We hire out and run stage attractions, and we build our own kit. Schools and event organisers keep asking for a robot that plays a real piano, so I want a two-handed piano-playing rig with five fingers on each hand. The hands travel along the keyboard of whatever upright the venue has, and nothing gets fixed to the piano. Between them they must reach all 88 keys. A key needs up to 3 N. Each finger should be able to take a white key or the black one beside it without shifting the whole hand, and repeat a note 8 times a second. A hand should jump an octave in 0.25 s.

Take these piano sizes as given: white keys 23.5 mm apart with their tops 730 mm above the floor, give or take 15 mm between pianos. Black keys stand 12 mm higher and start 62 mm behind the white key fronts. Keys go down 10 mm. Below 710 mm the key slip sticks out 19 mm in front of the keys, and the cheeks stand 90 mm beyond the end keys. It's all indoors. We bring 230 V and compressed air at 5 bar; the electrics are to be rated at 560 W. The audience stands close, so one stop button has to halt the hands and get every finger off the keys.

It travels in a van: no piece longer than 2.1 m, and 90 kg at most with its stand. We'll build five a year. Our shop is a small machine and stage-building shop with two fitters, so no moulds or dies, and nothing that needs a specialist to put together.

**Design reasoning**

**What the keyboard asks**

52 white keys at 23.5 mm make 1,222 mm. I measure x from the left end of the keyboard, y from the key fronts into the piano, and z from the floor. A finger that waits 3 mm above the black keys starts at 745 mm. It must fall to 720 mm to put a white key down, so it needs 25 mm of travel at the tip and 3 N all the way. Five fingers at once push a hand up with 15 N, far out in front of whatever carries it. An octave is 164.5 mm, to be covered in 0.25 s.

**Two hands on one line**

Both hands must run along the same keyboard with separate drives. One rail with two belts would be the shortest stand, but two 15 mm belts don't fit side by side in the 20 mm groove of a 40 mm profile. One rail for each hand fits, but the rear hand's tips would then be 217 mm ahead of its rail: 15 N x 217 mm = 3.3 N m on rollers 49 mm apart. So I lay two modules 86 mm apart and let each hand bridge both. One belt pulls it, and its second carriage runs free past the other belt.

A screw drive loses. At 1.3 m/s a 20 mm lead means 3,900 rpm, and a 16 mm screw 1.5 m long whirls at around 1,100. A toothed belt on a 20-tooth, 5 mm pulley gives 100 mm a turn, so 780 rpm is enough. A 3 N m closed-loop stepper peaks at about 185 N on the 15.9 mm pitch radius, and I count on 75 N at speed. With a 3 kg hand, say 3.5 kg with the turning parts, that is 21 m/s². An octave takes about 0.19 s, and braking from full speed takes 39 mm.

The guide is a bought profile with two hardened 6 mm rods, cut to 1,500 mm. Four grooved rollers carry each carriage, two of them set by screws to take out play. The motors lie crossways behind the rails. I shift the modules 96 mm apart in x; the far motor mount then passes the end of the near module with 36 mm to spare, and without the shift they collide.

The hands' middles travel from x = 21 to 1,201 mm between rubber buffers. A sensor trips 47 mm before each outer buffer, 8 mm more than a hand needs to brake. At the buffer the palm plate is still 34 mm from the piano's cheek. The hands can't pass each other, so the inner side carries a distance switch and a third buffer. The switch trips with 33 mm left, less than the 39 mm one hand needs from full speed, so the controller's program must slow hands that near each other.

**A finger that chooses its key**

Each finger needs two motions. A semitone is 13.7 mm, and the tip stands 117 mm ahead of a vertical swing axis, so a semitone takes 6.7 degrees. Some black keys lie nearly 17 mm from the middle of the white key beside them, which takes 8 degrees, and I give the joint 15 each way. A standard 40 x 20 mm servo does it and fits the 23.5 mm lane.

For the press, the same servo would turn the 22 degrees in 63 ms at 350 degrees/s. Down and up take 126 ms even without time to start and stop, just over the 125 ms of 8 notes a second. An air cylinder standing over the key is fast, but it puts its body and two tubes on the swinging end. So the cylinders lie still behind the servos, and each pulls its finger by a 0.6 mm steel rope that crosses the swing axis. Swinging then hardly changes the rope's length.

The cylinder has a 10 mm bore, a 4 mm rod and 5 mm stroke. It pulls 66 mm² x 0.5 N/mm² = 33 N. I allow 5 N for the seals and 6.3 N for the return spring. On a 12 mm arm against 69 mm that leaves 3.8 N at the tip. With a white key down the spring presses with about 10 N, but the tip's lever is only 59 mm: (33 - 5 - 10) x 12 / 59 = 3.7 N. A 6 mm bore with a 3 mm rod pulls 10.6 N, or 1.8 N at the tip before any loss. The stroke turns the finger 23.9 degrees, and the tip falls 27 mm.

The finger's heel is a quadrant of 12 mm radius, so the rope bends no tighter than 40 of its diameters across. An acetal trumpet of 18 mm radius guides it through the finger root. A servo's output shouldn't carry the tilting load alone, so the root also turns in a bronze bush under the hand's top plate. The rod moves a slider on a 7 mm profile rail, where the rope's end is clamped at the height that suits each finger.

**What trails behind a moving hand**

Valves on the bench would mean ten tubes dragging after each hand. With five valves on the hand, one 6 mm coiled hose feeds them and two tubes take the exhaust away. A 0.4 mm orifice in each cylinder fitting limits the rod's speed both ways.

In the same way each hand gets 24 V and makes its own 6 V for servos and valves, in a converter under the palm. Its control board sits just above. The harness lies loose on the bench and is held by a clip at mid-travel. A cable chain would be tidier but needs its own track behind the hands, where the supplies stand.

**Bench and stand**

A welded table is bulky in a van. Bought 200 mm stage truss bolts together from pieces of 1 m at most, and eight levelling feet give 20 mm up or down. On it lie beech battens and one 1,860 x 490 x 12 mm MDF top. That board weighs about 8 kg, against 15 kg for 6 mm aluminium, and takes screws anywhere. The motor mounts hang 7 mm below its surface, so it has two windows.

**How it is made**

At five a year nearly all that we make comes from bar, sheet or a printer. Blocks, carriages, roots and fingers are milled from 6061. The hand's plates are laser-cut and tapped, the pins turned from stainless steel, and the cylinder cradle milled from acetal. The risers and the valve board's holder are printed in PA12, since they are mostly pockets and bosses.

The stand goes up first, then the top. The carriages run onto the profiles before the end blocks close them; then come belts, motors and feet, and the rails are screwed down parallel. Each hand is built upwards from its saddle plate. The ropes go in after the screws that hold the finger roots, because they cross over them. Later, holes in the top plate let a key reach each rope clamp once the manifold is laid aside.

**Against the brief**

- 88 keys: met. Tips reach from x = 9 to 1,213 mm before a sensor trips, just past the middles of the end keys. The hands' middles stay nine white keys apart and their unswung thumbs four, so close two-hand passages must be rearranged.
- 3 N a key: not met at every key's front edge, and met by calculation only where the tips press, 3.7 N with a white key down. That is about 70 mm behind the key fronts, where a key that needs 3 N at its front edge needs more; to be tested. A fully swung finger loses about 0.3 N of that to the rope's friction in its trumpet. The sum also takes the full 5 bar at the cylinder; what regulator, hose and valve lose must be measured and made up by the bore. A key balanced about 220 mm back needs 3 x 220 / 150 = 4.4 N there: not met. A larger bore has to be worked out; it slows the notes, and its seals hold the return spring back more.
- White or black without moving the hand: partly met. Toward a neighbour that stands still, the pins touch at about 7 degrees, so neighbours must often swing together and some tight clusters can't be played. May the music be arranged round those clusters, and round the close two-hand passages?
- 8 notes a second: to be tested. For the 10 mm bore I estimate 55 ms down and 19 ms up, plus valve time; a larger one takes longer and may need wider orifices.
- Octave in 0.25 s: 0.19 s by calculation; the drag of hose and harness is to be tested.
- Key height ±15 mm: met, ±20 mm.
- Key slip: met, but the front carriage clears it by only 1 mm. The tips land 14 mm onto the black keys and end 11 mm onto them, so the piano can stand only a few millimetres further off.
- Cheeks: met. At the buffer the tip of a finger swung fully outward has 16.5 mm left, and still 9.5 mm if a hand runs in at full speed and the buffer gives 7 mm. With the end stops 16 mm further out only 0.5 mm would be left at the buffer, and the finger could touch the cheek.
- 230 V, 560 W: met as output, for which the supplies are rated at 24 V x (15 + 8.3) A = 559 W. Their own losses come on top at the socket and are to be measured; at full load they take it past 560 W. Does your figure hold there? Then a smaller motor supply must be chosen.
- Stop: not met, and to be tested. The controller brakes the hands, a contactor cuts the 24 V to drives and hands 0.2 s later, and the air is dumped at once so that springs lift the fingers. A raised finger has 6.3 N of spring against about 5 N of seal friction, which is thin and must be tested. A time relay must keep the air on until the valves, without current, have blown the pistons back; its delay, place and wiring have to be worked out. The button keeps no child's fingers clear of a hand that pushes with 185 N, so a clear screen must close off the hands' travel, with the stop button within reach outside it; it adds weight. How it stands, and how it lets the hoses and cords through, has to be worked out.
- 2.1 m: met, 1.86 m.
- 90 kg: estimated at 75 kg without the screen, 30 for the robot and 45 for the truss; to be weighed with it.
- Five a year without moulds or dies: met.
- No specialist to put it together: not met for the mains and earth leads, which someone trained must connect and test. Supplies with plug-in mains cords must replace these; earthing is then to be worked out anew.

Two points stay open. Fixed orifices give every note much the same loudness: would that do for your shows? And the top is held by wood screws in beech, which will wear if it comes off at every show; three of them lie under the front rail, which must come off first. Machine screws in threaded inserts must replace them, all clear of the rail.

The model that follows doesn't have the screen, the time relay, a larger bore, the threaded inserts or the plug-in supplies yet. Next:

1. Before its release: keep people out, prove the stop and reach the key force.
2. Alongside: swap the supplies and fit the threaded inserts.

design.py (build123d, millimetres) builds the pieces and their assembly, and ends with product, the parts list, where each made piece names the folder of its shop programs. Its other words: bodies: what moves as one, the first standing still; joins: how the copies of a body hold; joints: a tree, each at 0 in the pose drawn; stops: copies that meet at the end of a range; couples: gears, screws, belts and cables; springs: their two ends; cables: drawn only; order: each copy with the way it comes from, and how far; show: about six seconds of the product at work; beside: lies by the product; yearly: how many are made in a year; spec: the ratings, loads, sizes and flows of such a product; drives: what moves each axis; tools: tool points with their payload; tolerances: datums, sizes and fits that matter, by piece. Part 1 of 4:

FILE: design.py
"""Two-handed pneumatic piano robot: two belt modules on a bench carry two hands of five fingers.

x runs along the keyboard from its left end, y into the piano from the key fronts, z up from the floor.
The piano is no part of the robot. Its white keys lie at z = 730, its black ones at z = 742 from y = 62 on;
its key slip comes out to y = -19 below z = 710, and its cheeks stand 90 mm beyond the end keys.
"""

import math

from build123d import *


KEY_PITCH = 23.5
PITCH = {2: 0.4, 3: 0.5, 4: 0.7, 5: 0.8, 6: 1, 10: 1.5}  # ISO metric coarse
CLEAR = {2: 2.4, 3: 3.4, 4: 4.5, 5: 5.5, 10: 11}
G_EIGHTH, G_PITCH, G_CORE = 9.728, 0.907, 8.8  # ISO 228 G1/8
X, Y, Z = Vector(1, 0, 0), Vector(0, 1, 0), Vector(0, 0, 1)

# Stand: 200 mm stage truss
TRUSS, TUBE, TUBE_WALL, TRUSS_HOLE = 200, 25, 1.2, 50
CHORD = (TRUSS - TUBE) / 2
TRUSS_LONG, TRUSS_MID, TRUSS_SHORT, TRUSS_LEG, BRACE = 1000, 600, 400, 350, 240
LEG_Z, PAD_D, PAD_H, PAD_STUD = 50, 50, 12, 100  # levelling feet bring the fingers to the piano's height, 20 up or down
LEG_TOP = LEG_Z + TRUSS_LEG
TRUSS_X, WASHER_T = -481, 2
BEAM_Y = (-533, -133)
BEAM_Z = LEG_TOP + TRUSS / 2
SEAM_X = (TRUSS_X + TRUSS_LONG, TRUSS_X + TRUSS_LONG + TRUSS_MID)
LEG_X = (TRUSS_X + TRUSS / 2, SEAM_X[1] + TRUSS / 2)
TIE_X = (LEG_X[0], SEAM_X[0] + TRUSS_MID / 2)

# Bench
PACKER_W, PACKER_L, PACKER_H, PACKER_Y = 50, 440, 30, -260
# Four are bolted to the truss; the last only rests on it, under the rails' left ends.
PACKER_X = (TRUSS_X + 3 * TRUSS_HOLE, SEAM_X[0] - TRUSS_HOLE, SEAM_X[1] - 3 * TRUSS_HOLE, SEAM_X[1] + TRUSS_SHORT - TRUSS_HOLE, -15)
PACKER_BOLT_Y = [y + side * CHORD - PACKER_Y for y, side in zip(BEAM_Y, (1, -1))]
PACKER_SCREW_Y, PACKER_SINK, PACKER_SINK_D = (-140, 190), 10, 24
WOOD_PILOT, WOOD_PILOT_DEPTH, TAPPING_PILOT, TEE_HOLE = 2.8, 22, 2, 5.5
BENCH_L, BENCH_W, BENCH_T, BENCH_AT = 1860, 490, 12, (570, -277)
BENCH_Z = LEG_TOP + TRUSS + PACKER_H + BENCH_T
WINDOW_W, WINDOW_L, WINDOW_R = 70, 178, 8  # room under each motor
BOWL_HOLE = 40  # the air filter's bowl drains and comes off through it
EARTH_X, EARTH_HOLES, LUG_SHEET, LUG_WASHER = SEAM_X[0] - 3 * TRUSS_HOLE, [(265, -166), (340, -114)], 1, 1

# Belt modules; heights from the bench. The far one drives the left hand, the near one the right.
RAIL_L, RAIL_W, RAIL_H = 1500, 40, 40
RAIL_X, RAIL_Y = (-94, -190), (-54, -140)
NECK_W, SHOULDER_Z, GROOVE_W, GROOVE_Z = 35, 26.5, 20, 32
SLOT_Z, SLOT_MOUTH, SLOT_W, SLOT_LIP, SLOT_DEPTH = 14, 5.4, 9.4, 1.6, 6.6  # slot for M5 nuts
ROD_D, ROD_Y, ROD_Z = 6, 16, 30.5
TEETH, BELT_PITCH, BELT_W, BELT_BACK, BELT_TOOTH = 20, 5, 15, 1.5, 2.1  # HTD 5M
PULLEY_D = TEETH * BELT_PITCH / math.pi - 1.14
PULLEY_W, AXIS_Z, AXIS_X, TAKE_UP = 24, 23, 30, 2
SHAFT_D, SHAFT_FLAT, SHAFT_FLAT_L, IDLER_L, DRIVE_L = 8, 0.5, 10, 42, 68
BEARING_D, BEARING_W, BEARING_SEAT = 22, 7, 21.98  # 608, a light press fit
BLOCK_W, BLOCK_BACK, BLOCK_CORNER = 25, 28, 5
POCKET_R, POCKET_DEPTH, ISLAND_H, EYE_D = 19.5, 11, 24, 18
SEAT_DEPTH = PULLEY_W / 2 + BEARING_W + 0.1
TONGUE_L, TONGUE_H, TONGUE_R = 26, 20, 5.5
TONGUE_Y, TONGUE_LEAD = RAIL_W / 2 + 0.1, 0.5  # the tongues slide over the profile until their screws draw them in
TONGUE_HOLES = (AXIS_X + 7, AXIS_X + 19)
BLOCK_BOLTS = [(-20.5, 15.5), (-20.5, -15.5), (24.5, 0)]
BLOCK_DOWELS, DOWEL_D, DOWEL_L, DOWEL_DEPTH = [(-24, 0), (25.5, 7.5)], 3, 12, 7
DOWEL_HOLE = {1: 2.99, -1: 3.05}  # tight in one half, a slip fit in the other
MOUNT_W, MOUNT_L, MOUNT_BORE, MOUNT_FLOOR, MOUNT_SPIGOT = 60, 45, 29, 6, 3
MOUNT_PASS, MOUNT_KEYHOLE, MOUNT_TAP, REGISTER, SPIGOT_PLAY = 10, 8, 10, 2, 0.05
NEMA_W, NEMA_HOLES, NEMA_SPIGOT, MOTOR_L, MOTOR_FLANGE = 57, 47.14, 38.1, 122, 5  # NEMA 23
COUPLING_D, COUPLING_L, COUPLING_AT, COUPLING_SCREW = 25, 30, 8, 8
MOUNT_KEYHOLES = (COUPLING_AT + 5, COUPLING_AT + COUPLING_L - 5)
TENSION_L, TENSION_W, TENSION_H, TENSION_JACK, TENSION_AT = 14, 10, 17, (3.3, 4.5), 3
END_STOP_L, END_STOP_W, END_STOP_WALL, END_STOP_Z, END_STOP_HOLE, END_STOP_TAP = 40, 19, 10, (6, 31, 53), 13, 9
BUFFER_D, BUFFER_L, BUFFER_STUD, BUFFER_AT = 20, 25, 6, (9, 43)  # gives 7 mm under a hand at full speed
FOOT_L, FOOT_W, FOOT_H, FOOT_WALL, FOOT_SOLE = 72, 25, 19, 6, 7
FOOT_RAIL_X, FOOT_BENCH_X, FOOT_BENCH_Y = 23, 30, 18.5
FEET = [(0, 63, -1), (0, 662, -1), (0, 1130, -1), (1, 68, -1), (1, 344, -1), (1, 872, -1), (1, 1040, 1)]  # rail, x, side

# Carriages
CARRIAGE_L, CARRIAGE_W, CARRIAGE_Z0, CARRIAGE_Z1 = 96, 68, 27, 50
CHANNEL_W, DECK_Z = 41, 40.6
ROLLER_D, ROLLER_W, ROLLER_X, ROLLER_Y = 13, 6, 36, 24.65  # SG10 track roller
ROLLER_POCKET, ROLLER_BOSS, ROLLER_GAP, ROLLER_SINK, ROLLER_FIXED, ROLLER_FLOAT, ADJUST_Z = 15, 6.5, 0.7, 4.4, 4.1, 4.8, 39
CARRIAGE_TAPS = [(x, y) for x in (-35, 35) for y in (-12, 12)]
CLAMP_L, CLAMP_KEEL, CLAMP_Z, CLAMP_WAY = 72, 18.8, 35, 15.4
FLANGE_L, FLANGE_W, FLANGE_Z = 40, 34, (43, 47)
CLAMP_TAPS = [(x, y) for x in (-12, 12) for y in (-13, 13)]
CLAMP_SLOTS, CLAMP_SLOT_W, CLAMP_SLOT_L, CLAMP_SLOT_R, CLAMP_HEAD = 14, 3.2, 17, 1.3, 6.5  # the slots' corners lie beyond the belt's edges
RECESS_L, RECESS_Y, RECESS_R = 48, (7.3, 17.5), 3.5
BELT_ROOT_Z = AXIS_Z + PULLEY_D / 2
LAND_Z = BELT_ROOT_Z + BELT_BACK
FLAG_W, FLAG_H, FLAG_T, FLAG_Z, FLAG_HOLE_X, FLAG_DROP, FLAG_TAP = 16, 31, 1.5, 40, 4, 4, 6.5
LIMIT_FLAG_W = 64  # keeps its sensor dark all the way to the buffer

# Hands; sizes from a point on the top of the palm plate
HAND_X, THUMB_SIDE = (321, 608), (1, -1)
LIMIT_X, OVERRUN = (68, 1154), 47  # a hand trips its sensor with its outer tip just past the end key's middle, and has this far to brake
TRAVEL = (LIMIT_X[0] - OVERRUN, LIMIT_X[1] + OVERRUN)  # from buffer to buffer, inside the piano's cheeks
SIDES, DIGITS = ("left", "right"), ("little", "ring", "middle", "index", "thumb")
LANES = [(k - 2.5) * KEY_PITCH for k in range(6)]
FINGER_X, FREE_LANE = LANES[:4] + LANES[5:], LANES[4]
PLATE_T, HAND_Y, SWING_Y = 4, -26, -14
RISER_W, RISER_L, RISER_H, RISER_Y = 90, 96, 30, -96
ARCH_W, ARCH_TOP, ARCH_H, PEG_D = 48, 30, 14, 4
BAY_Y, BAY_Z = (-35, 37), 15.5  # the board's room in the riser, open at both sides
CONVERTER, CONVERTER_Y, CONVERTER_LUG, CONVERTER_LUG_T = (26, 40, 11), -8, 25, 2.5  # in the riser's arch, cooled by the saddle
SLEEVE_D, SLEEVE_L, SLEEVE_SINK, SLEEVE_WASHER = 7, 8, 10.6, 1  # steel sleeves take the screws' pull off the plastic
RISER_FLOOR = SLEEVE_L + 0.3  # as printed; at 4 N m the washers press it down to the sleeves, so a thin print is clamped too
TIE_HOLE, TIE_Z, TIE_CORNER, TIE_SILL_Y = 3.4, 10, 8, -18  # tunnels for the cables' ties
PALM_Z = BENCH_Z + CARRIAGE_Z1 + RISER_H + 2 * PLATE_T
PALM_W, PALM_Y0, PALM_Y1 = 154, -146, 19
PALM_BOLTS = [(-35, -139), (35, -139), (-KEY_PITCH, -54), (KEY_PITCH, -54)]
TOP_W, TOP_Y0, TOP_Y1 = 150, -134, -2
POST_T, POST_L, POST_H, POST_X, POST_Y, POST_HOLE, POST_TAP = 6, 32, 45, 71, -71, 8, 8
POST_BOLTS = [(x, POST_Y + y) for x in (-POST_X, POST_X) for y in (-POST_HOLE, POST_HOLE)]
POST_BUFFER_Z, GUARD_Z, GUARD_LUG, GUARD_LUG_T = 13, 30, 11.5, 2  # buffer and sensor that face the other hand
HAND_GAP = 2 * POST_X + POST_T + BUFFER_L
CRADLE_W, CRADLE_L, CRADLE_H, CRADLE_Y, CRADLE_LIP = 133, 34, 20, -102, 2
CRADLE_BOLTS, CRADLE_SINK, CRADLE_UNDER = [(k * 2 * KEY_PITCH, -4) for k in (-1, 0, 1)], 7.5, 8
CYL_W, CYL_H, CYL_L, CYL_Y, BORE, STROKE = 16, 24, 41, -94, 10, 5
CYL_PORTS, CYL_TAPS, ROD_OUT, FITTING_HOLE, FITTING_H = (-31, -13.5), (-20, -5), 22.5, 10.5, 15
ORIFICE_D, ORIFICE_L = 0.4, 1  # a fixed throttle in each cylinder fitting sets the rod's speed both ways
CYL_Z = CRADLE_H + CYL_H / 2
GUIDE_L, GUIDE_Y, GUIDE_H, GUIDE_TAPS, GUIDE_BLOCK_TAP = 30, -70, 8, (-7.5, 7.5), 2.5  # MGN7, tapped from below at 15 mm
SLIDER_L, SLIDER_W, SLIDER_H, SLIDER_Y = 20, 17, 29, -68.5
SLIDER_BOLTS, LUG_WALL, LUG_HOLE = [(-6, -4), (6, -4)], 3, 4.8
WIRE_CLAMP_L, WIRE_CLAMP_T, WIRE_CLAMP_Y, WIRE_CLAMP_X, WIRE_CLAMP_TAP = 10, 3, 5, 3.5, 8
WIRE_SLEEVE = (1.6, 10, 1)  # soft copper, squeezed flat round the rope's end
SERVO_W, SERVO_L, SERVO_MID, SERVO_LUG_T = 20, 40, -10, 2.5  # standard servo
SERVO_LUGS = [(x, SERVO_MID + y) for x in (-5, 5) for y in (-24, 24)]  # four eyelets on 48 x 10
GROMMET, GROMMET_Z, LEAD_NOTCH = (5, 2, 4), -22, (5.6, 3.6)  # the lead and its grommet pass the palm plate with the servo
HORN_W, HORN_Z, ROOT_SKIRT = 9, 15.5, 3.5
ROOT_W, ROOT_BACK, ROOT_H, ROOT_WALL, ROOT_EYE, ROOT_FLOOR, ROOT_ARM = 13.4, 7, 28, 33, 5.5, 3.5, 4
BUSH_BORE, BUSH_D, BUSH_L, BUSH_SEAT = 6, 9, 6, 8.98  # ISO 2795 sintered bush
SWING_PIN_D, SWING_PIN_L, SWING_PIN_FLANGE, SWING_PIN_HOLE = 5.96, 7, (9, 1), 4  # the pin finds its place in the wide hole
PIVOT_Y, PIVOT_Z, WIRE_ARM = 48, 19, 12  # the tips land 14 mm onto the black keys
WIRE_D, WIRE_SLOT, WIRE_WAY = 0.6, 1, 2.5  # a stainless rope, 7 x 19, bent nowhere tighter than 40 diameters across
WIRE_Z = HORN_Z + PIVOT_Z - WIRE_ARM
FAIRLEAD_L, FAIRLEAD_D, FAIRLEAD_SEAT, FAIRLEAD_FLANGE, FAIRLEAD_THROAT, FAIRLEAD_R = 5.5, 5.06, 5, (7, 2), 2, 18
PIN_D, PIN_HEAD, PIN_GROOVE, PIN_END, PIN_HOLE = 2.99, (4.2, 0.8), (2.3, 0.65), 1, 3  # a push fit
PIVOT_BEARING_D, PIVOT_BEARING_W, PIVOT_FLANGE, PIVOT_SEAT = 7, 3, (8.1, 0.8), 7.03  # F683ZZ, bonded with retaining compound
PIVOT_W = ROOT_W + 2 * PIVOT_FLANGE[1]
FINGER_W, HEEL_Y, NOSE, NOSE_R, TIP_R = 8, -1, (69, -13.5), 3, 6
HUB_D, HUB_W = 4.2, 8.9  # between the bearings' inner rings
NIPPLE_D, NIPPLE_L, NIPPLE_SEAT, NIPPLE_ANGLE = 3, 6, 3.05, 40
SPRING_D, SPRING_WIRE, SPRING_COILS, SPRING_FREE, SEAT_D, SEAT = 6, 0.6, 10, 23.5, 6.3, 1  # lifts the finger against the cylinder's seals when the air is off
SPRING_L = PIVOT_Y + HEEL_Y - ROOT_WALL + 2 * SEAT
PRESS, SWING = round(math.degrees(STROKE / WIRE_ARM), 1), 15  # the tips can fall 27 mm, among the black keys; the swing picks a black key or a white one's tail
MANIFOLD_L, MANIFOLD_W, MANIFOLD_H, MANIFOLD_AT = 70, 50, 16, (17, -62)
GALLERY_Y, GALLERY_TAP, PORT_Y, PORT_D = (-17, 0, 17), 8, (-15, 0, 15), 2.5
MANIFOLD_BOLTS, MANIFOLD_SINK = [(x, y) for x in (-31, 31) for y in (-8.5, 8.5)], 3.5
VALVE_X = [(k - 2) * 10.5 for k in range(5)]
VALVE_BOLTS, VALVE_TAP, VALVE_H, VALVE_SINK, VALVE_PORTS = [(2.5, -8.5), (-2.5, 8.5)], 5.5, 18, 2.2, (0, 16.5)
LOOM_Y, LOOM_SLOT, KEY_HOLE = -23, (26, 9), 6
HOLDER_W, HOLDER_H, HOLDER_D, HOLDER_WALL, HOLDER_BOLTS = 60, 50, 15, 3, [(-21, -10.5), (21, -10.5)]
PCB_T, PCB_HOLE_D, PCB_PILOT = 1.6, 2.4, 1.8
VALVE_PCB, VALVE_PCB_Z, VALVE_PCB_HOLES = (54, 32), 28, [(x, y) for x in (-23, 23) for y in (4, 18)]
HAND_PCB, HAND_PCB_AT, HAND_PCB_HOLES = (88, 68), (0, 1, 18), [(x, y) for x in (-26, 26) for y in (-18, 18)]
SIDE_PLUGS = {"servo 1": (-1, 27), "servo 2": (-1, 15), "valves": (-1, 0), "left bus": (-1, -14), "service": (-1, -26),
              "servo 5": (1, 27), "servo 4": (1, 15), "servo 3": (1, 3), "power": (1, -11), "right bus": (1, -26)}  # edge, y
SERVICE_PLUG, SERVICE_PITCH, SERVICE_CORE, SERVICE_SEAT = (14, 8, 2.6), 2.54, 1.3, 6
SERVICE_AT, SERVICE_TURN = (7, -298, -29), -45  # it hangs free from the right hand, higher than the supplies

# Electrics and air on the bench: x, y, turn
BIG_SUPPLY, BIG_SUPPLY_AT = (215, 115, 50), (126, -281, 3.5)
SMALL_SUPPLY, SMALL_SUPPLY_AT = (199, 98, 42), (833, -320, -10)
SUPPLY_SHEET, SUPPLY_HOLES = 1, {BIG_SUPPLY: [(101, -50), (-103, 53)], SMALL_SUPPLY: [(93, -42), (-95, -44.5)]}
DRIVE, DRIVE_AT = (75, 118, 34), [(98, -398, -100), (1089, -312, 3)]
CONTROL_PCB, CONTROL_AT, SPACER_H = (110, 76), (-205, -474), 3
CONTROL_HOLES, CONTROL_HOLE_D = [(x, y) for x in (-51, 51) for y in (-34, 34)], 3.2
CONTROL_PLUGS = {"left limit": (-26, 1), "right limit": (-13, 1), "guard": (0, 1), "stop": (13, 1), "supply": (32, 1),
                 "near drive": (-32, -1), "far drive": (-8, -1), "left bus": (19, -1), "right bus": (32, -1)}  # x, edge
CONTROL_INSET, SUPPLY_PITCH = 5, 3.96  # the supply's plug is a JST VH
STOP_AT, STOP_LUG, RELAY_AT, RELAY_LUG, LUG_T = (-245, -385), 41, (-137.5, -380), 39, 4
SHUNT_AT, SHUNT_LUG, RETURN_AT, RETURN_LUG = (-130, -262), 37, (-112, -498), 23
FUSE_AT, FUSE_L = [(-175, -418), (-15, -480), (-15, -494)], 30
GRIP_AT, GRIP_BORE, GRIP_D, GRIP_W, GRIP_LUG, GRIP_LUG_T = (670, -365), 7, 10, 12, 10, 2  # seven leads of 2.6 make a bundle of 7.8
BRACKET_AT, BRACKET_W, BRACKET_L, BRACKET_H, BRACKET_T, BRACKET_R = (-75, -445), 50, 36, 108, 3, 3
BRACKET_BOLTS, BRACKET_PITCH, AIR_Y, AIR_Z = [(-15, 22), (15, 22)], 28, -20, 92
STRIP_AT = (190, -345, 25)


# ---- Features

def wrap(circles):
    """The face inside a band laid anticlockwise round circles (x, y, r); r < 0 is a hollow, 0 a corner."""
    spans = []
    for (xa, ya, ra), (xb, yb, rb) in zip(circles, circles[1:] + circles[:1]):
        way = math.atan2(yb - ya, xb - xa) + math.asin((ra - rb) / math.hypot(xb - xa, yb - ya))
        out = Vector(math.sin(way), -math.cos(way))
        spans.append((Vector(xa, ya) + out * ra, Vector(xb, yb) + out * rb))
    edges = []
    for (a, b), (c, _), (*_, r) in zip(spans, spans[1:] + spans[:1], circles[1:] + circles[:1]):
        edges.append(Edge.make_line(a, b))
        if r:
            edges.append(Edge.make_tangent_arc(b, b - a, c))
    return Face(Wire(edges))


def mouths(points, along):
    return Locations(*[Plane(origin=p, z_dir=along) for p in points])


def hole(points, along, d, depth):
    """Plain holes from these points."""
    with mouths(points, along):
        Cylinder(d / 2, depth, align=(Align.CENTER, Align.CENTER, Align.MIN), mode=Mode.SUBTRACT)


def tap(points, along, d, depth):
    """Blind threads, with the tap drill three pitches deeper."""
    core, drilled = d - PITCH[d], depth + 3 * PITCH[d]
    hole(points, along, d, depth)
    hole(points, along, core, drilled)
    with mouths([Vector(p) + along * drilled for p in points], along):
        Cone(core / 2, 0, 0.3 * core, align=(Align.CENTER, Align.CENTER, Align.MIN), mode=Mode.SUBTRACT)


def lead_in(points, along, d, size=0.5):
    """A chamfer at the mouth of each hole."""
    with mouths(points, along):
        Cone(d / 2 + size, d / 2, size, align=(Align.CENTER, Align.CENTER, Align.MIN), mode=Mode.SUBTRACT)


def slab(xs, ys, zs, mode=Mode.ADD):
    """A block between two values on each axis."""
    with Locations((sum(xs) / 2, sum(ys) / 2, sum(zs) / 2)):
        Box(*(abs(b - a) for a, b in (xs, ys, zs)), mode=mode)


def boss(points, along, d, height):
    with mouths(points, along):
        Cylinder(d / 2, height, align=(Align.CENTER, Align.CENTER, Align.MIN))


def hexagon(af, z0, z1, mode=Mode.ADD):
    extrude(Pos(0, 0, z0) * Face(Wire.make_polygon([Vector(af / math.sqrt(3), 0).rotate(Axis.Z, 60 * k) for k in range(6)])), z1 - z0, dir=Z, mode=mode)


def turned(*profile):
    """A solid of revolution about z through (radius, z)."""
    revolve(Face(Wire.make_polygon([(r, 0, z) for r, z in profile])), Axis.Z)


def both(half):
    return -half, half


def level(points, z):
    return [(x, y, z) for x, y in points]


# ---- Standard parts

def make_cap_screw(d, length):
    head, key = {2: (3.8, 1.5), 3: (5.5, 2.5), 4: (7, 3), 5: (8.5, 4)}[d]
    with BuildPart() as screw:
        turned((0, -length), (0.38 * d, -length), (d / 2, 0.12 * d - length), (d / 2, 0), (head / 2, 0), (head / 2, 0.9 * d), (head / 2 - 0.1 * d, d), (0, d))
        hexagon(key, 0.45 * d, d, Mode.SUBTRACT)
    return screw.part


def make_button_screw(d, length):
    head, key = 1.9 * d, {3: 2, 4: 2.5, 5: 3}[d]
    with BuildPart() as screw:
        with BuildSketch(Plane.XZ):
            with BuildLine():
                Polyline((0.38 * d, 0.55 * d), (0, 0.55 * d), (0, -length), (0.38 * d, -length), (d / 2, 0.12 * d - length), (d / 2, 0), (head / 2, 0), (head / 2, 0.08 * d))
                RadiusArc((head / 2, 0.08 * d), (0.38 * d, 0.55 * d), -1.2 * d)
            make_face()
        revolve(axis=Axis.Z)
        hexagon(key, 0.2 * d, d, Mode.SUBTRACT)
    return screw.part


def make_set_screw(d, length):
    with BuildPart() as screw:
        turned((0, -length), (0.38 * d, -length), (d / 2, 0.12 * d - length), (d / 2, 0), (0, 0))
        hexagon(d / 2, -0.6 * d, 0, Mode.SUBTRACT)
    return screw.part


def make_tapping_screw(d, length):
    with BuildPart() as screw:
        turned((0, -length), (0.1 * d, -length), (d / 2, 0.8 * d - length), (d / 2, 0), (0.95 * d, 0), (0.95 * d, 0.48 * d), (0.62 * d, 0.83 * d), (0, 0.83 * d))
        slab(both(0.45 * d), both(0.1 * d), (0.4 * d, d), Mode.SUBTRACT)
        slab(both(0.1 * d), both(0.45 * d), (0.4 * d, d), Mode.SUBTRACT)
    return screw.part


def make_wood_screw():
    with BuildPart() as screw:
        turned((0, -30), (0.15, -30), (2, -25.2), (2, -2), (4, 0), (0, 0))
        slab(both(2), both(0.4), (-1.5, 0), Mode.SUBTRACT)
        slab(both(0.4), both(2), (-1.5, 0), Mode.SUBTRACT)
    return screw.part


def make_truss_bolt(length):
    with BuildPart() as bolt:
        turned((0, -length), (4.4, -length), (5, 0.6 - length), (5, 0), (0, 0))
        hexagon(16, 0, 6.4)
    return bolt.part


def make_nut(d, af, height, collar=0):
    with BuildPart() as nut:
        hexagon(af, 0, height)
        if collar:
            boss([(0, 0, height)], Z, af - 0.4, collar)
        hole([(0, 0, 0)], Z, d, height + collar)
    return nut.part


def make_ring(bore, outside, z0, z1):
    """A bearing ring, insert, spacer or washer."""
    with BuildPart() as ring:
        turned((bore / 2, z0), (outside / 2, z0), (outside / 2, z1), (bore / 2, z1))
    return ring.part


def make_earth_lug(bore, outside):
    """A ring terminal; its barrel points along x."""
    with BuildPart() as lug:
        boss([(0, 0, 0)], Z, outside, LUG_SHEET)
        slab((0, outside / 2 + 10), both(2), (0, LUG_SHEET))
        slab((outside / 2 + 3, outside / 2 + 10), both(2), (0, 4))
        hole([(0, 0, 0)], Z, bore, LUG_SHEET)
    return lug.part


def make_dowel():
    with BuildPart() as dowel:
        Cylinder(DOWEL_D / 2, DOWEL_L, align=(Align.CENTER, Align.CENTER, Align.MIN))
        chamfer(dowel.edges().filter_by(GeomType.CIRCLE), 0.3)
    return dowel.part


def make_e_clip():
    with BuildPart() as clip:
        turned((PIN_GROOVE[0] / 2, 0), (3, 0), (3, 0.6), (PIN_GROOVE[0] / 2, 0.6))
        slab((0, 3), both(0.97), (0, 0.6), Mode.SUBTRACT)
    return clip.part


def make_tee_nut():
    with BuildPart() as nut:
        turned((2, -1), (7.5, -1), (7.5, 0), (TEE_HOLE / 2, 0), (TEE_HOLE / 2, 8), (2, 8))
    return nut.part


def make_slot_nut(holes):
    """For the profile's side slot; y = 0 is the profile's flank."""
    with BuildPart() as nut:
        span = (holes[0] - 5, holes[-1] + 5)
        slab(span, (-5.4, -SLOT_LIP), both(4.5))
        slab(span, (-SLOT_LIP, -0.3), both(2.6))
        hole([(x, 0, 0) for x in holes], -Y, 5, 6)
    return nut.part


# ---- Stand and bench

def make_truss(length, braced=False):
    """A section along x: four chords, a frame at each end and one cube further in."""
    frames = sorted({TUBE / 2, TRUSS - TUBE / 2, length - TRUSS + TUBE / 2, length - TUBE / 2})
    if length in (TRUSS_SHORT, TRUSS_LEG):
        frames = [frames[0], length / 2, frames[-1]]
    stations = sorted({x for k in (1, 3) for x in (k * TRUSS_HOLE, length - k * TRUSS_HOLE)})
    ties = [length / 2 + x for x in both(TRUSS_HOLE)] if length == TRUSS_MID else []
    with BuildPart() as truss:
        with BuildSketch() as tube:
            RectangleRounded(TUBE, TUBE, 2)
            RectangleRounded(TUBE - 2 * TUBE_WALL, TUBE - 2 * TUBE_WALL, 0.8, mode=Mode.SUBTRACT)
        wall = tube.sketch.face()
        extrude([Plane.YZ * Pos(y, z) * wall for y in both(CHORD) for z in both(CHORD)], length)
        struts = [plane * Pos(x, c) * wall for plane in (Plane.XY, Plane.XZ) for x in frames for c in both(CHORD)]
        extrude(struts, TRUSS / 2 - TUBE, both=True)
        bore = Face(Wire.make_circle(CLEAR[10] / 2))
        extrude([plane * Pos(x, c) * bore for plane, more in ((Plane.XY, []), (Plane.XZ, ties)) for xs, half in ((stations + more, CHORD), (frames, TRUSS_HOLE))
                 for x in xs for c in both(half)], TRUSS / 2, both=True, mode=Mode.SUBTRACT)
        extrude([Plane.YZ.offset(x) * Pos(*spot) * bore for x in (0, length - TUBE) for a in both(CHORD) for b in both(TRUSS_HOLE) for spot in ((a, b), (b, a))], TUBE, mode=Mode.SUBTRACT)
        if braced:
            lines = [[Vector(length / 2 + x, y, CHORD).rotate(Axis.X, 90 * quarter) for x, y in ((reach / 16, way * (12 - CHORD)), (reach, way * (CHORD - 12)))]
                     for quarter, way in enumerate((1, -1, 1, -1)) for reach in both(BRACE)]
            add([Solid.make_cylinder(3, (b - a).length, Plane(a, z_dir=b - a)) for a, b in lines])
    return truss.part


def make_levelling_foot():
    with BuildPart() as foot:
        turned((0, 0), (PAD_D / 2, 0), (PAD_D / 2, 4), (9, PAD_H), (5, PAD_H), (5, PAD_H + PAD_STUD - 0.6), (4.4, PAD_H + PAD_STUD), (0, PAD_H + PAD_STUD))
    return foot.part


def make_packer():
    with BuildPart() as packer:
        slab(both(PACKER_W / 2), both(PACKER_L / 2), (0, PACKER_H))
        hole([(0, y, PACKER_H) for y in PACKER_BOLT_Y], -Z, CLEAR[10], PACKER_H)
        hole([(0, y, PACKER_H) for y in PACKER_BOLT_Y], -Z, PACKER_SINK_D, PACKER_SINK)
        hole([(0, y, PACKER_H) for y in PACKER_SCREW_Y], -Z, WOOD_PILOT, WOOD_PILOT_DEPTH)
    return packer.part


DRIVE_X = (RAIL_X[0] + RAIL_L + AXIS_X, RAIL_X[1] - AXIS_X)
IDLER_X = (RAIL_X[0] - TAKE_UP - AXIS_X, RAIL_X[1] + RAIL_L + TAKE_UP + AXIS_X)
WINDOWS = [(x, y - BLOCK_W + 2 - WINDOW_L / 2) for x, y in zip(DRIVE_X, RAIL_Y)]
BENCH_SCREWS = [(x, PACKER_Y + y) for x in PACKER_X for y in PACKER_SCREW_Y]
FOOT_BOLTS = [(x + dx, RAIL_Y[rail] + side * (RAIL_W / 2 + FOOT_BENCH_Y)) for rail, x, side in FEET for dx in both(FOOT_BENCH_X)]
AIR_BOLTS = [(BRACKET_AT[0] + x, BRACKET_AT[1] + y) for x, y in BRACKET_BOLTS]
CONTROL_SCREWS = [(CONTROL_AT[0] + x, CONTROL_AT[1] + y) for x, y in CONTROL_HOLES]
LUG_SCREWS = [(x + dx, y) for (x, y), lug in ((STOP_AT, STOP_LUG), (RELAY_AT, RELAY_LUG), (SHUNT_AT, SHUNT_LUG), (RETURN_AT, RETURN_LUG)) for dx in both(lug)]
SUPPLY_SCREWS = [tuple(Vector(x, y) + Vector(spot).rotate(Axis.Z, turn))[:2] for size, (x, y, turn) in ((BIG_SUPPLY, BIG_SUPPLY_AT), (SMALL_SUPPLY, SMALL_SUPPLY_AT))
                 for spot in SUPPLY_HOLES[size]]
GRIP_SCREW = (GRIP_AT[0], GRIP_AT[1] + GRIP_LUG)
BENCH_PILOTS = CONTROL_SCREWS + LUG_SCREWS + SUPPLY_SCREWS + [GRIP_SCREW]


def on_bench(points):
    return [(x - BENCH_AT[0], y - BENCH_AT[1]) for x, y in points]


def make_bench_top():
    with BuildPart() as top:
        with BuildSketch():
            Rectangle(BENCH_L, BENCH_W)
            with Locations(*on_bench(WINDOWS)):
                RectangleRounded(WINDOW_W, WINDOW_L, WINDOW_R, mode=Mode.SUBTRACT)
            with Locations(*on_bench([(BRACKET_AT[0], BRACKET_AT[1] + AIR_Y)])):
                Circle(BOWL_HOLE / 2, mode=Mode.SUBTRACT)
        extrude(amount=-BENCH_T)
        with Locations(*on_bench(BENCH_SCREWS)):
            CounterSinkHole(CLEAR[4] / 2, 4, counter_sink_angle=90)
        hole(level(on_bench(FOOT_BOLTS + AIR_BOLTS + EARTH_HOLES), 0), -Z, TEE_HOLE, BENCH_T)
        hole(level(on_bench(BENCH_PILOTS), 0), -Z, TAPPING_PILOT, BENCH_T)
    return top.part


# ---- Belt module

def rail_section():
    half, neck, floor = RAIL_W / 2, NECK_W / 2, RAIL_W / 2 - SLOT_DEPTH
    slot = [(half, SLOT_MOUTH / 2), (half - SLOT_LIP, SLOT_MOUTH / 2), (half - SLOT_LIP, SLOT_W / 2), (floor, SLOT_W / 2)]
    side = [(half - 1, 1, 1), *[(y, SLOT_Z - z, 0) for y, z in slot], *[(y, SLOT_Z + z, 0) for y, z in slot[::-1]],
            (half - 1, SHOULDER_Z - 1, 1), (neck, SHOULDER_Z, 0), (neck - 2.5, RAIL_H - 2.5, 2.5), (GROOVE_W / 2 + 1, RAIL_H - 1, 1), (GROOVE_W / 2 - 0.5, GROOVE_Z + 0.5, -0.5)]
    with BuildSketch() as section:
        add(wrap(side + [(-y, z, r) for y, z, r in side[::-1]]))
        with Locations(*[(y, ROD_Z) for y in both(ROD_Y)]):
            Circle(ROD_D / 2, mode=Mode.SUBTRACT)
        with Locations((0, GROOVE_Z / 2)):  # the belt's way back
            RectangleRounded(2 * floor - 4, GROOVE_Z - 4.4, 3, mode=Mode.SUBTRACT)
    return section.sketch


def make_module_profile():
    with BuildPart() as profile:
        extrude(Plane.YZ * rail_section(), RAIL_L, dir=X)
    return profile.part


def make_guide_rod():
    with BuildPart() as rod:
        boss([(0, 0, 0)], X, ROD_D, RAIL_L)
    return rod.part


def block_outline():
    back, tip, top = BLOCK_CORNER - BLOCK_BACK, AXIS_X + TONGUE_L, TONGUE_H - AXIS_Z
    return wrap([(tip, -AXIS_Z, 0), (tip, top, 0), (AXIS_X + TONGUE_R, top + TONGUE_R, -TONGUE_R), (AXIS_X, AXIS_Z, 0), (back, AXIS_Z, 0),
                 (-BLOCK_BACK, AXIS_Z - BLOCK_CORNER, 0), (-BLOCK_BACK, BLOCK_CORNER - AXIS_Z, 0), (back, -AXIS_Z, 0)])


def block_pocket(reach=AXIS_X):
    """Room for the pulley, and a way out for each run of the belt."""
    with BuildSketch() as pocket:
        Circle(POCKET_R)
        with Locations((reach / 2, 0)):
            Rectangle(reach, 2 * POCKET_R)
        with Locations(((POCKET_R + reach + 4) / 2, 0)):
            RectangleRounded(reach + 4 - POCKET_R, ISLAND_H, 2, mode=Mode.SUBTRACT)
    return pocket.sketch


def make_end_block(side):
    """Half a pulley housing, on this side of y = 0; its tongue is screwed to the profile's slot."""
    with BuildPart() as block:
        extrude(Plane.XZ * block_outline(), BLOCK_W, dir=Y * side)
        slab((AXIS_X, AXIS_X + TONGUE_L), (0, side * TONGUE_Y), both(AXIS_Z), Mode.SUBTRACT)
        chamfer(block.edges().group_by(Axis.X)[-1].sort_by(Axis.Y)[::side][0], TONGUE_LEAD)
        extrude(Plane.XZ * block_pocket(), POCKET_DEPTH, dir=Y * side, mode=Mode.SUBTRACT)
        hole([(0, 0, 0)], Y * side, BEARING_SEAT, SEAT_DEPTH)
        lead_in([(0, side * POCKET_DEPTH, 0)], Y * side, BEARING_SEAT)
        hole([(0, 0, 0)], Y * side, EYE_D, BLOCK_W)
        hole([(x, 0, z) for x, z in BLOCK_BOLTS], Y * side, CLEAR[4], BLOCK_W)
        hole([(x, 0, z) for x, z in BLOCK_DOWELS], Y * side, DOWEL_HOLE[side], DOWEL_DEPTH)
        hole([(x, 0, z) for x, z in BLOCK_DOWELS], Y * side, DOWEL_D - 0.2, DOWEL_DEPTH + 1)
        lead_in([(x, 0, z) for x, z in BLOCK_DOWELS], Y * side, DOWEL_HOLE[side], 0.3)
        hole([(x, 0, SLOT_Z - AXIS_Z) for x in TONGUE_HOLES], Y * side, CLEAR[5], BLOCK_W)
    return block.part


def make_shaft(length):
    """A flat under one of the pulley's two set screws, at z = 0."""
    with BuildPart() as shaft:
        boss([(0, 0, -IDLER_L / 2)], Z, SHAFT_D, length)
        chamfer(shaft.edges().filter_by(GeomType.CIRCLE), 0.5)
        slab((SHAFT_D / 2 - SHAFT_FLAT, SHAFT_D), both(SHAFT_D), both(SHAFT_FLAT_L / 2), Mode.SUBTRACT)
    return shaft.part


def make_pulley():
    with BuildPart() as pulley:
        with BuildSketch():
            Circle(PULLEY_D / 2)
            with PolarLocations(PULLEY_D / 2, TEETH):
                SlotOverall(2 * BELT_TOOTH + 0.2, CLAMP_SLOT_W, mode=Mode.SUBTRACT)
        extrude(amount=8, both=True)
        for way in (Z, -Z):
            boss([way * 8], way, 36, 1.5)
            boss([way * 8], way, 12, PULLEY_W / 2 - 8)
        hole([(0, 0, -PULLEY_W / 2)], Z, SHAFT_D, PULLEY_W)
        for way in (X, Y):
            hole([(0, 0, 0)], way, 4, PULLEY_D)
    return pulley.part


BELT_SPAN = RAIL_L + 2 * AXIS_X + TAKE_UP


def make_belt():
    """An open length whose ends meet in the clamp."""
    r, end = PULLEY_D / 2, BELT_SPAN / 2
    tooth = [(-1.5, 0), (-0.9, BELT_TOOTH), (0.9, BELT_TOOTH), (1.5, 0)]
    teeth = [(x + dx, z - r) for x in range(-RAIL_L // 2, RAIL_L // 2 + 1, BELT_PITCH) for dx, z in tooth]
    inside = Wire([*Wire.make_polygon([(-end, -r), *teeth, (end, -r)], close=False).edges(), Edge.make_line((end, r), (-end, r)),
                   *[Edge.make_three_point_arc((k * end, -r), (k * (end + r), 0), (k * end, r)) for k in (1, -1)]])
    section = Face(wrap([(x, 0, r + BELT_BACK) for x in both(end)]).outer_wire(), [inside])
    with BuildPart() as belt:
        extrude(Plane.XZ.offset(BELT_W / 2) * section, BELT_W, dir=Y, clean=False)
    return belt.part


NEMA_BOLTS = [(x, y) for x in both(NEMA_HOLES / 2) for y in both(NEMA_HOLES / 2)]


def make_motor_mount():
    with BuildPart() as mount:
        with BuildSketch():
            RectangleRounded(MOUNT_W, MOUNT_W, 4)
        extrude(amount=MOUNT_L)
        boss([(0, 0, 0)], -Z, EYE_D - SPIGOT_PLAY, MOUNT_SPIGOT)
        chamfer(mount.edges().group_by(Axis.Z)[0], 0.4)
        hole([(0, 0, MOUNT_L)], -Z, NEMA_SPIGOT + SPIGOT_PLAY, REGISTER)  # NEMA 23 register
        lead_in([(0, 0, MOUNT_L)], -Z, NEMA_SPIGOT + SPIGOT_PLAY, 0.3)
        hole([(0, 0, MOUNT_L)], -Z, MOUNT_BORE, MOUNT_L - MOUNT_FLOOR)
        hole([(0, 0, MOUNT_L)], -Z, MOUNT_PASS, MOUNT_L + MOUNT_SPIGOT)
        tap(level(NEMA_BOLTS, MOUNT_L), -Z, 5, MOUNT_TAP + 3)
        tap(level(BLOCK_BOLTS, 0), Z, 4, MOUNT_TAP + 2)
        for side in (1, -1):  # in line with the coupling's screws
            hole([(side * COUPLING_SCREW, side * MOUNT_W / 2, z) for z in MOUNT_KEYHOLES], -Y * side, MOUNT_KEYHOLE, MOUNT_W / 2)
    return mount.part


def make_coupling():
    with BuildPart() as coupling:
        boss([(0, 0, 0)], Z, COUPLING_D, COUPLING_L)
        chamfer(coupling.edges().filter_by(GeomType.CIRCLE), 0.5)
        hole([(0, 0, 0)], Z, SHAFT_D, COUPLING_L)
        for z in (0, COUPLING_L - 10):
            slab((0, COUPLING_D), both(0.5), (z, z + 10), Mode.SUBTRACT)
            hole([(COUPLING_SCREW, COUPLING_D / 2, z + 5)], -Y, 5.8, 8)
    return coupling.part


def make_motor():
    """Face at z = 0, the shaft pointing down, the encoder in the cap."""
    with BuildPart() as motor:
        with BuildSketch():
            RectangleRounded(NEMA_W, NEMA_W, 4)
        extrude(amount=MOTOR_L - 22)
        with BuildSketch(Plane.XY.offset(MOTOR_FLANGE)):
            with GridLocations(NEMA_W, NEMA_W, 2, 2):
                RectangleRounded(20, 20, 4.9)
        extrude(amount=MOTOR_L, mode=Mode.SUBTRACT)
        boss([(0, 0, MOTOR_L - 22)], Z, 52, 22)
        boss([(0, 0, 0)], -Z, NEMA_SPIGOT, 1.6)
        hole(level(NEMA_BOLTS, 0), Z, 5.2, MOTOR_FLANGE)
        hole([(0, 0, 12)], Z, 35.4, 76)
        hole([(0, 0, -1.6)], Z, SHAFT_D + 0.05, MOTOR_L - 8)
    return motor.part


def make_motor_rotor():
    with BuildPart() as rotor:
        boss([(0, 0, -20.6)], Z, SHAFT_D, MOTOR_L + 10)
        boss([(0, 0, 12.1)], Z, 35, 75.8)
    return rotor.part


def make_tension_block():
    with BuildPart() as block:
        slab(both(TENSION_L / 2), (0, TENSION_W), (0, TENSION_H))
        hole([(0, 0, SLOT_Z - TENSION_AT)], Y, CLEAR[5], TENSION_W)
        hole([(-TENSION_L / 2, *TENSION_JACK)], X, 4, TENSION_L)
    return block.part


def make_end_stop():
    """Stands on a profile's flank, between the rails."""
    low, chin, top = END_STOP_Z
    with BuildPart() as stop:
        slab(both(END_STOP_L / 2), (0, END_STOP_WALL), (low, top))
        slab(both(END_STOP_L / 2), (0, END_STOP_W), (chin, top))
        hole([(x, 0, SLOT_Z) for x in both(END_STOP_HOLE)], Y, CLEAR[5], END_STOP_WALL)
        tap([(END_STOP_L / 2, *BUFFER_AT)], -X, 6, END_STOP_TAP)
    return stop.part


def make_buffer():
    with BuildPart() as buffer:
        turned((0, -BUFFER_STUD), (3, -BUFFER_STUD), (3, 0), (BUFFER_D / 2, 0), (BUFFER_D / 2, BUFFER_L), (0, BUFFER_L))
        fillet(buffer.edges().group_by(Axis.Z)[-1], 1)
    return buffer.part


def make_foot():
    with BuildPart() as foot:
        slab(both(FOOT_L / 2), (0, FOOT_W), (0, FOOT_SOLE))
        slab(both(FOOT_L / 2), (0, FOOT_WALL), (0, FOOT_H))
        hole([(x, 0, SLOT_Z) for x in both(FOOT_RAIL_X)], Y, CLEAR[5], FOOT_WALL)
        hole([(x, FOOT_BENCH_Y, 0) for x in both(FOOT_BENCH_X)], Z, CLEAR[4], FOOT_SOLE)
    return foot.part


SENSOR_LUG = 10


def make_limit_sensor():
    # In one with the slot bracket that it is sold with
    with BuildPart() as sensor:
        gap = (CARRIAGE_W + FLAG_T - RAIL_W) / 2
        slab(both(4), (0, 20), (-8, 5.5))
        slab((4, 16), (0, 3), both(5))
        slab(both(4), (gap - 2.5, gap + 2.5), (-3, 5.5), Mode.SUBTRACT)
        hole([(SENSOR_LUG, 0, 0)], Y, CLEAR[5], 3)
    return sensor.part


# ---- Carriages

ROLLERS = [(x, y) for y in both(ROLLER_Y) for x in both(ROLLER_X)]
ROLLER_TOP = ROD_Z + ROLLER_W / 2


def clamp_recesses():
    with BuildSketch(Plane.XY.offset(DECK_Z)) as recesses:
        with Locations(*[(0, y) for y in both(sum(RECESS_Y) / 2)]):
            RectangleRounded(RECESS_L, RECESS_Y[1] - RECESS_Y[0], RECESS_R)
    return recesses.sketch


def make_carriage(driven):
    """A saddle over the profile. The rear rollers float in their holes and are set by screws."""
    with BuildPart() as carriage:
        with BuildSketch(Plane.XY.offset(CARRIAGE_Z0)):
            RectangleRounded(CARRIAGE_L, CARRIAGE_W, 2)
        extrude(amount=CARRIAGE_Z1 - CARRIAGE_Z0)
        slab(both(CARRIAGE_L), both(CHANNEL_W / 2), (0, DECK_Z), Mode.SUBTRACT)
        hole(level(ROLLERS, 0), Z, ROLLER_POCKET, ROLLER_TOP + ROLLER_GAP)
        boss(level(ROLLERS, ROLLER_TOP), Z, ROLLER_BOSS, ROLLER_GAP)
        hole(level(ROLLERS[:2], 0), Z, ROLLER_FIXED, CARRIAGE_Z1)
        hole(level(ROLLERS[2:], 0), Z, ROLLER_FLOAT, CARRIAGE_Z1)
        hole(level(ROLLERS, CARRIAGE_Z1), -Z, 8, ROLLER_SINK)
        hole([(x, CARRIAGE_W / 2, ADJUST_Z) for x in both(ROLLER_X)], -Y, 3, CARRIAGE_W / 2 - ROLLER_Y)
        hole(level(CARRIAGE_TAPS, 0), Z, 5, CARRIAGE_Z1)
        if driven:  # the land that the belt is drawn against, and room for the clamp
            slab(both(CLAMP_L / 2), both(RECESS_Y[0]), (LAND_Z, DECK_Z))
            extrude(clamp_recesses(), FLANGE_Z[1] - DECK_Z, dir=Z, mode=Mode.SUBTRACT)
            hole(level(CLAMP_TAPS, CARRIAGE_Z1), -Z, CLEAR[3], CARRIAGE_Z1 - DECK_Z)
        for side in (1, -1) if driven else (1,):
            tap([(x, side * CARRIAGE_W / 2, FLAG_Z) for x in both(FLAG_HOLE_X)], -Y * side, 3, FLAG_TAP)
    return carriage.part


def make_track_roller():
    with BuildPart() as roller:
        with BuildSketch(Plane.XZ):
            with Locations((ROLLER_D / 4 + 1, 0)):
                Rectangle(ROLLER_D / 2 - 2, ROLLER_W)
            with Locations((ROLLER_Y - ROD_Y, 0)):
                Circle(ROD_D / 2 + 0.02, mode=Mode.SUBTRACT)
        revolve(axis=Axis.Z)
    return roller.part


def clamp_slots():
    with BuildSketch(Plane.XY.offset(BELT_ROOT_Z - BELT_TOOTH)) as slots:
        with GridLocations(BELT_PITCH, 1, CLAMP_SLOTS, 1):
            RectangleRounded(CLAMP_SLOT_W, CLAMP_SLOT_L, CLAMP_SLOT_R)
    return slots.sketch


def make_belt_clamp():
    """Seven teeth of each end of the belt lie in its slots. Slackened, it drops far enough to push the ends in on the rail."""
    with BuildPart() as clamp:
        slab(both(CLAMP_L / 2), both(CLAMP_KEEL / 2), (CLAMP_Z, LAND_Z))
        slab(both(FLANGE_L / 2), both(CLAMP_KEEL / 2), (LAND_Z, FLANGE_Z[0]))
        slab(both(FLANGE_L / 2), both(FLANGE_W / 2), FLANGE_Z)
        slab(both(CLAMP_L), both(CLAMP_WAY / 2), (BELT_ROOT_Z, CARRIAGE_Z1), Mode.SUBTRACT)
        extrude(clamp_slots(), FLANGE_Z[1] - CLAMP_Z, dir=Z, mode=Mode.SUBTRACT)
        hole(level(CLAMP_TAPS, LAND_Z), Z, 3, CARRIAGE_Z1)
    return clamp.part


def make_flag(width):
    with BuildPart() as flag:
        with BuildSketch():
            with Locations((0, FLAG_DROP - FLAG_H / 2)):
                RectangleRounded(width, FLAG_H, 1)
            with Locations(*[(x, 0) for x in both(FLAG_HOLE_X)]):
                Circle(CLEAR[3] / 2, mode=Mode.SUBTRACT)
        extrude(amount=FLAG_T)
    return flag.part


SADDLE_Y, RAIL_GAP = sum(RAIL_Y) / 2, RAIL_Y[0] - RAIL_Y[1]
SADDLE_BOLTS = [(x, y + dy) for dy in both(RAIL_GAP / 2) for x, y in CARRIAGE_TAPS]
SADDLE_PEGS = [(x, -RAIL_GAP / 2) for x in both(CARRIAGE_TAPS[-1][0])]

CONVERTER_BOLTS = [(0, CONVERTER_Y + y) for y in both(CONVERTER_LUG)]


def saddle_outline():
    with BuildSketch() as outline:
        RectangleRounded(CARRIAGE_L, CARRIAGE_W + RAIL_GAP, 3)
        with Locations(*SADDLE_BOLTS):
            Circle(CLEAR[5] / 2, mode=Mode.SUBTRACT)
        with Locations(*SADDLE_PEGS):
            Circle(PEG_D / 2 + 0.25, mode=Mode.SUBTRACT)
        with Locations(*[(x, y + dy) for dy in both(RAIL_GAP / 2) for x, y in CLAMP_TAPS]):
            Circle(CLAMP_HEAD / 2, mode=Mode.SUBTRACT)
    return outline.sketch


def make_saddle_plate():
    with BuildPart() as saddle:
        extrude(saddle_outline(), PLATE_T)
        hole(level(CONVERTER_BOLTS, 0), Z, 3, PLATE_T)
    return saddle.part


def make_converter():
    w, l, h = CONVERTER
    with BuildPart() as converter:
        slab(both(w / 2), both(l / 2), (0, h))
        slab(both(4), both(CONVERTER_LUG + 4), (0, CONVERTER_LUG_T))
        hole([(0, y, 0) for y in both(CONVERTER_LUG)], Z, CLEAR[3], CONVERTER_LUG_T)
    return converter.part


# ---- Hand

RISER_BOLTS, RISER_PEGS = ([(x, y + SADDLE_Y - HAND_Y - RISER_Y) for x, y in points] for points in (SADDLE_BOLTS[:4], SADDLE_PEGS))
RISER_INSERTS = [(x, y - RISER_Y) for x, y in PALM_BOLTS]


def make_riser():
    with BuildPart() as riser:
        slab(both(RISER_W / 2), both(RISER_L / 2), (0, RISER_H))
        fillet(riser.edges().filter_by(Axis.Z), 1.5)
        with BuildSketch(Plane.XZ):
            Polygon((-ARCH_W / 2, 0), (ARCH_W / 2, 0), (ARCH_TOP / 2, ARCH_H), (-ARCH_TOP / 2, ARCH_H), align=None)
        extrude(amount=RISER_L, both=True, mode=Mode.SUBTRACT)
        slab(both(RISER_W), BAY_Y, (BAY_Z, RISER_H), Mode.SUBTRACT)
        posts = [Vector(HAND_PCB_AT) + Vector(spot) for spot in HAND_PCB_HOLES]
        boss(posts, -Z, 5.5, HAND_PCB_AT[2] - BAY_Z)
        hole(posts, -Z, PCB_PILOT, 6)
        hole(level(RISER_BOLTS, 0), Z, SLEEVE_D + 0.3, RISER_H)
        hole(level(RISER_BOLTS, RISER_FLOOR), Z, SLEEVE_SINK, RISER_H)
        for side in (1, -1):
            hole([(side * (RISER_W / 2 + 2), TIE_CORNER + 2 - RISER_L / 2, TIE_Z)], Vector(-side, -1, 0), TIE_HOLE, 18)
            hole([(side * (RISER_W / 2 + 2), TIE_SILL_Y, TIE_Z - 2)], Vector(-side, 0, 1), TIE_HOLE, 14)
        hole(level(RISER_INSERTS, RISER_H), -Z, 5, 10)
        boss(level(RISER_PEGS, 0), -Z, PEG_D, 3)
        chamfer(riser.edges().group_by(Axis.Z)[0], 0.5)
    return riser.part


GUIDE_BOLTS = [(x, GUIDE_Y + y) for x in FINGER_X for y in GUIDE_TAPS]
PALM_TAPS = [(x + dx, SWING_Y + y) for x in FINGER_X for dx, y in SERVO_LUGS] + [(x, CRADLE_Y + y) for x, y in CRADLE_BOLTS]


def palm_outline():
    with BuildSketch() as outline:
        with Locations((0, (PALM_Y0 + PALM_Y1) / 2)):
            RectangleRounded(PALM_W, PALM_Y1 - PALM_Y0, 4)
        with Locations(*[(x, SWING_Y + SERVO_MID) for x in FINGER_X]):
            RectangleRounded(SERVO_W + 0.4, SERVO_L + 0.4, 1, mode=Mode.SUBTRACT)
            with Locations((0, SERVO_L / 2)):
                RectangleRounded(LEAD_NOTCH[0], 2 * LEAD_NOTCH[1], 1.5, mode=Mode.SUBTRACT)
        with Locations((FREE_LANE, LOOM_Y)):
            RectangleRounded(16, 22, 4, mode=Mode.SUBTRACT)
        with Locations(*PALM_BOLTS):
            Circle(CLEAR[4] / 2, mode=Mode.SUBTRACT)
    return outline.sketch


def make_palm_plate():
    """Drawn for the left hand; the right hand takes it turned over."""
    with BuildPart() as plate:
        extrude(palm_outline(), PLATE_T / 2, both=True)
        hole(level(GUIDE_BOLTS + POST_BOLTS, PLATE_T / 2), -Z, CLEAR[3], PLATE_T)
        hole(level(PALM_TAPS, PLATE_T / 2), -Z, 3, PLATE_T)
    return plate.part


SWING_BOLTS = [(x, SWING_Y) for x in FINGER_X]
WIRE_CLAMP_BOLTS = [(x, WIRE_CLAMP_Y) for x in both(WIRE_CLAMP_X)]
WIRE_SCREWS = [(x + dx, SLIDER_Y + y) for x in FINGER_X for dx, y in WIRE_CLAMP_BOLTS]
TOP_TAPS = [(MANIFOLD_AT[0] + x, MANIFOLD_AT[1] + y) for x, y in MANIFOLD_BOLTS] + [(MANIFOLD_AT[0] + x, TOP_Y1 + y) for x, y in HOLDER_BOLTS]


def top_outline():
    with BuildSketch() as outline:
        with Locations((0, (TOP_Y0 + TOP_Y1) / 2)):
            RectangleRounded(TOP_W, TOP_Y1 - TOP_Y0, 2)
        with Locations(*[(x, CYL_Y + y) for x in FINGER_X for y in CYL_PORTS]):
            Circle(FITTING_HOLE / 2, mode=Mode.SUBTRACT)
        with Locations((FREE_LANE - 4, LOOM_Y)):
            SlotOverall(*LOOM_SLOT, mode=Mode.SUBTRACT)
    return outline.sketch


def make_top_plate():
    """Drawn for the left hand; the right hand takes it turned over."""
    with BuildPart() as plate:
        extrude(top_outline(), PLATE_T / 2, both=True)
        hole(level(POST_BOLTS, PLATE_T / 2), -Z, CLEAR[3], PLATE_T)
        hole(level(SWING_BOLTS, PLATE_T / 2), -Z, SWING_PIN_HOLE, PLATE_T)
        # With the manifold laid aside on its tubes, a key sets each finger's height or frees the whole hand
        hole(level(WIRE_SCREWS, PLATE_T / 2), -Z, CLEAR[3], PLATE_T)
        hole(level(PALM_BOLTS[2:], PLATE_T / 2), -Z, KEY_HOLE, PLATE_T)
        hole(level(TOP_TAPS, PLATE_T / 2), -Z, 3, PLATE_T)
    return plate.part


def make_side_post(buffered):
    with BuildPart() as post:
        slab(both(POST_T / 2), both(POST_L / 2), (0, POST_H))
        for z, along in ((0, Z), (POST_H, -Z)):
            tap([(0, y, z) for y in both(POST_HOLE)], along, 3, POST_TAP)
        if buffered:
            hole([(-POST_T / 2, 0, POST_BUFFER_Z)], X, 6, POST_T)
            hole([(-POST_T / 2, y, GUARD_Z) for y in both(GUARD_LUG)], X, 3, POST_T)
    return post.part


def make_guard_sensor():
    """Looks along z."""
    with BuildPart() as sensor:
        slab(both(4), both(7), (0, 8))
        slab(both(4), both(GUARD_LUG + 4), (0, GUARD_LUG_T))
        hole([(0, y, 0) for y in both(GUARD_LUG)], Z, CLEAR[3], GUARD_LUG_T)
        hole([(0, y, 8) for y in both(3)], -Z, 4, 0.5)
    return sensor.part


CRADLE_HOLES = [(x, CYL_Y + y - CRADLE_Y) for x in LANES for y in CYL_TAPS]


def make_cylinder_cradle():
    """The cylinders pull against its lip, and it against the ends of the guide rails."""
    with BuildPart() as cradle:
        slab(both(CRADLE_W / 2), both(CRADLE_L / 2), (0, CRADLE_H))
        slab(both(CRADLE_W / 2), (CYL_Y - CRADLE_Y, CRADLE_L / 2), (CRADLE_H, CRADLE_H + CRADLE_LIP))
        hole(level(CRADLE_HOLES + CRADLE_BOLTS, 0), Z, CLEAR[3], CRADLE_H)
        hole(level(CRADLE_HOLES, 0), Z, 6, CRADLE_UNDER)
        hole(level(CRADLE_BOLTS, CRADLE_H), -Z, 6, CRADLE_SINK)
    return cradle.part


def make_cylinder():
    """Free-mount cylinder; the origin is on the rod's axis in the front face."""
    with BuildPart() as cylinder:
        with BuildSketch(Plane.XZ):
            RectangleRounded(CYL_W, CYL_H, 1)
            with GridLocations(CYL_W - 3, 14, 2, 2):
                Rectangle(3, 2.6, mode=Mode.SUBTRACT)
        extrude(amount=CYL_L)
        hole([(0, -CYL_L, 0)], Y, 11.5, 2)
        hole([(0, -CYL_L, z) for z in both(9)], Y, 3.2, 5)
        hole([(0, -33, 0)], Y, BORE, 16 + STROKE)
        hole([(0, 0, 0)], -Y, 4.04, 12)
        hole([(0, y, CYL_H / 2) for y in CYL_PORTS], -Z, 5, 4.5)
        hole([(0, y, CYL_H / 2) for y in CYL_PORTS], -Z, 1.5, CYL_H / 2)
        hole([(0, y, -CYL_H / 2) for y in CYL_TAPS], Z, 3, 5.5)
    return cylinder.part


def make_piston_rod():
    with BuildPart() as rod:
        boss([(0, -12, 0)], -Y, BORE - 0.04, 16)
        boss([(0, -12, 0)], Y, 4, 12 + ROD_OUT)
    return rod.part


def make_fitting(thread, length, af, height, tube, throttled=False):
    """Straight push-in fitting; the thread points down."""
    with BuildPart() as fitting:
        hexagon(af, 0, height / 2)
        turned((0, -length), (thread / 2, -length), (thread / 2, height / 2), (af / 2, height / 2), (af / 2, height - 3), (tube / 2 + 1, height - 3),
               (tube / 2 + 1, height - 1.5), (af / 2, height - 1.5), (af / 2, height), (0, height))
        hole([(0, 0, height)], -Z, tube, height - 3)
        hole([(0, 0, height)], -Z, tube - 1.8, height + length - ORIFICE_L * throttled)
        if throttled:
            hole([(0, 0, -length)], Z, ORIFICE_D, ORIFICE_L)
    return fitting.part


def make_plug():
    with BuildPart() as plug:
        turned((0, -6), (G_EIGHTH / 2, -6), (G_EIGHTH / 2, 0), (7, 0), (7, 2.2), (6.2, 3), (0, 3))
        hexagon(5, -2, 3, Mode.SUBTRACT)
    return plug.part


def guide_section(play):
    with BuildSketch(Plane.XZ) as section:
        with Locations((0, 2.4)):
            Rectangle(7 + 2 * play, 4.8 + 2 * play)
        with Locations(*[(x, 3.2) for x in both(3.5)]):
            Circle(0.8 - play, mode=Mode.SUBTRACT)
    return section.sketch


def make_guide_rail():
    with BuildPart() as rail:
        extrude(guide_section(0), GUIDE_L / 2, both=True)
        hole([(0, y, 0) for y in GUIDE_TAPS], Z, 3, 4.8)
    return rail.part


def make_guide_block():
    with BuildPart() as block:
        slab(both(SLIDER_W / 2), both(11.25), (1.5, GUIDE_H))
        extrude(guide_section(0.02), GUIDE_L / 2, both=True, mode=Mode.SUBTRACT)
        hole([(x, y, GUIDE_H) for x in both(6) for y in both(4)], -Z, 2, GUIDE_BLOCK_TAP)
    return block.part


SLIDER_ROD_Z, ANVIL_Z, LUG_Y = CYL_Z - GUIDE_H, WIRE_Z - GUIDE_H - WIRE_SLEEVE[2] / 2, LUG_WALL - SLIDER_L / 2
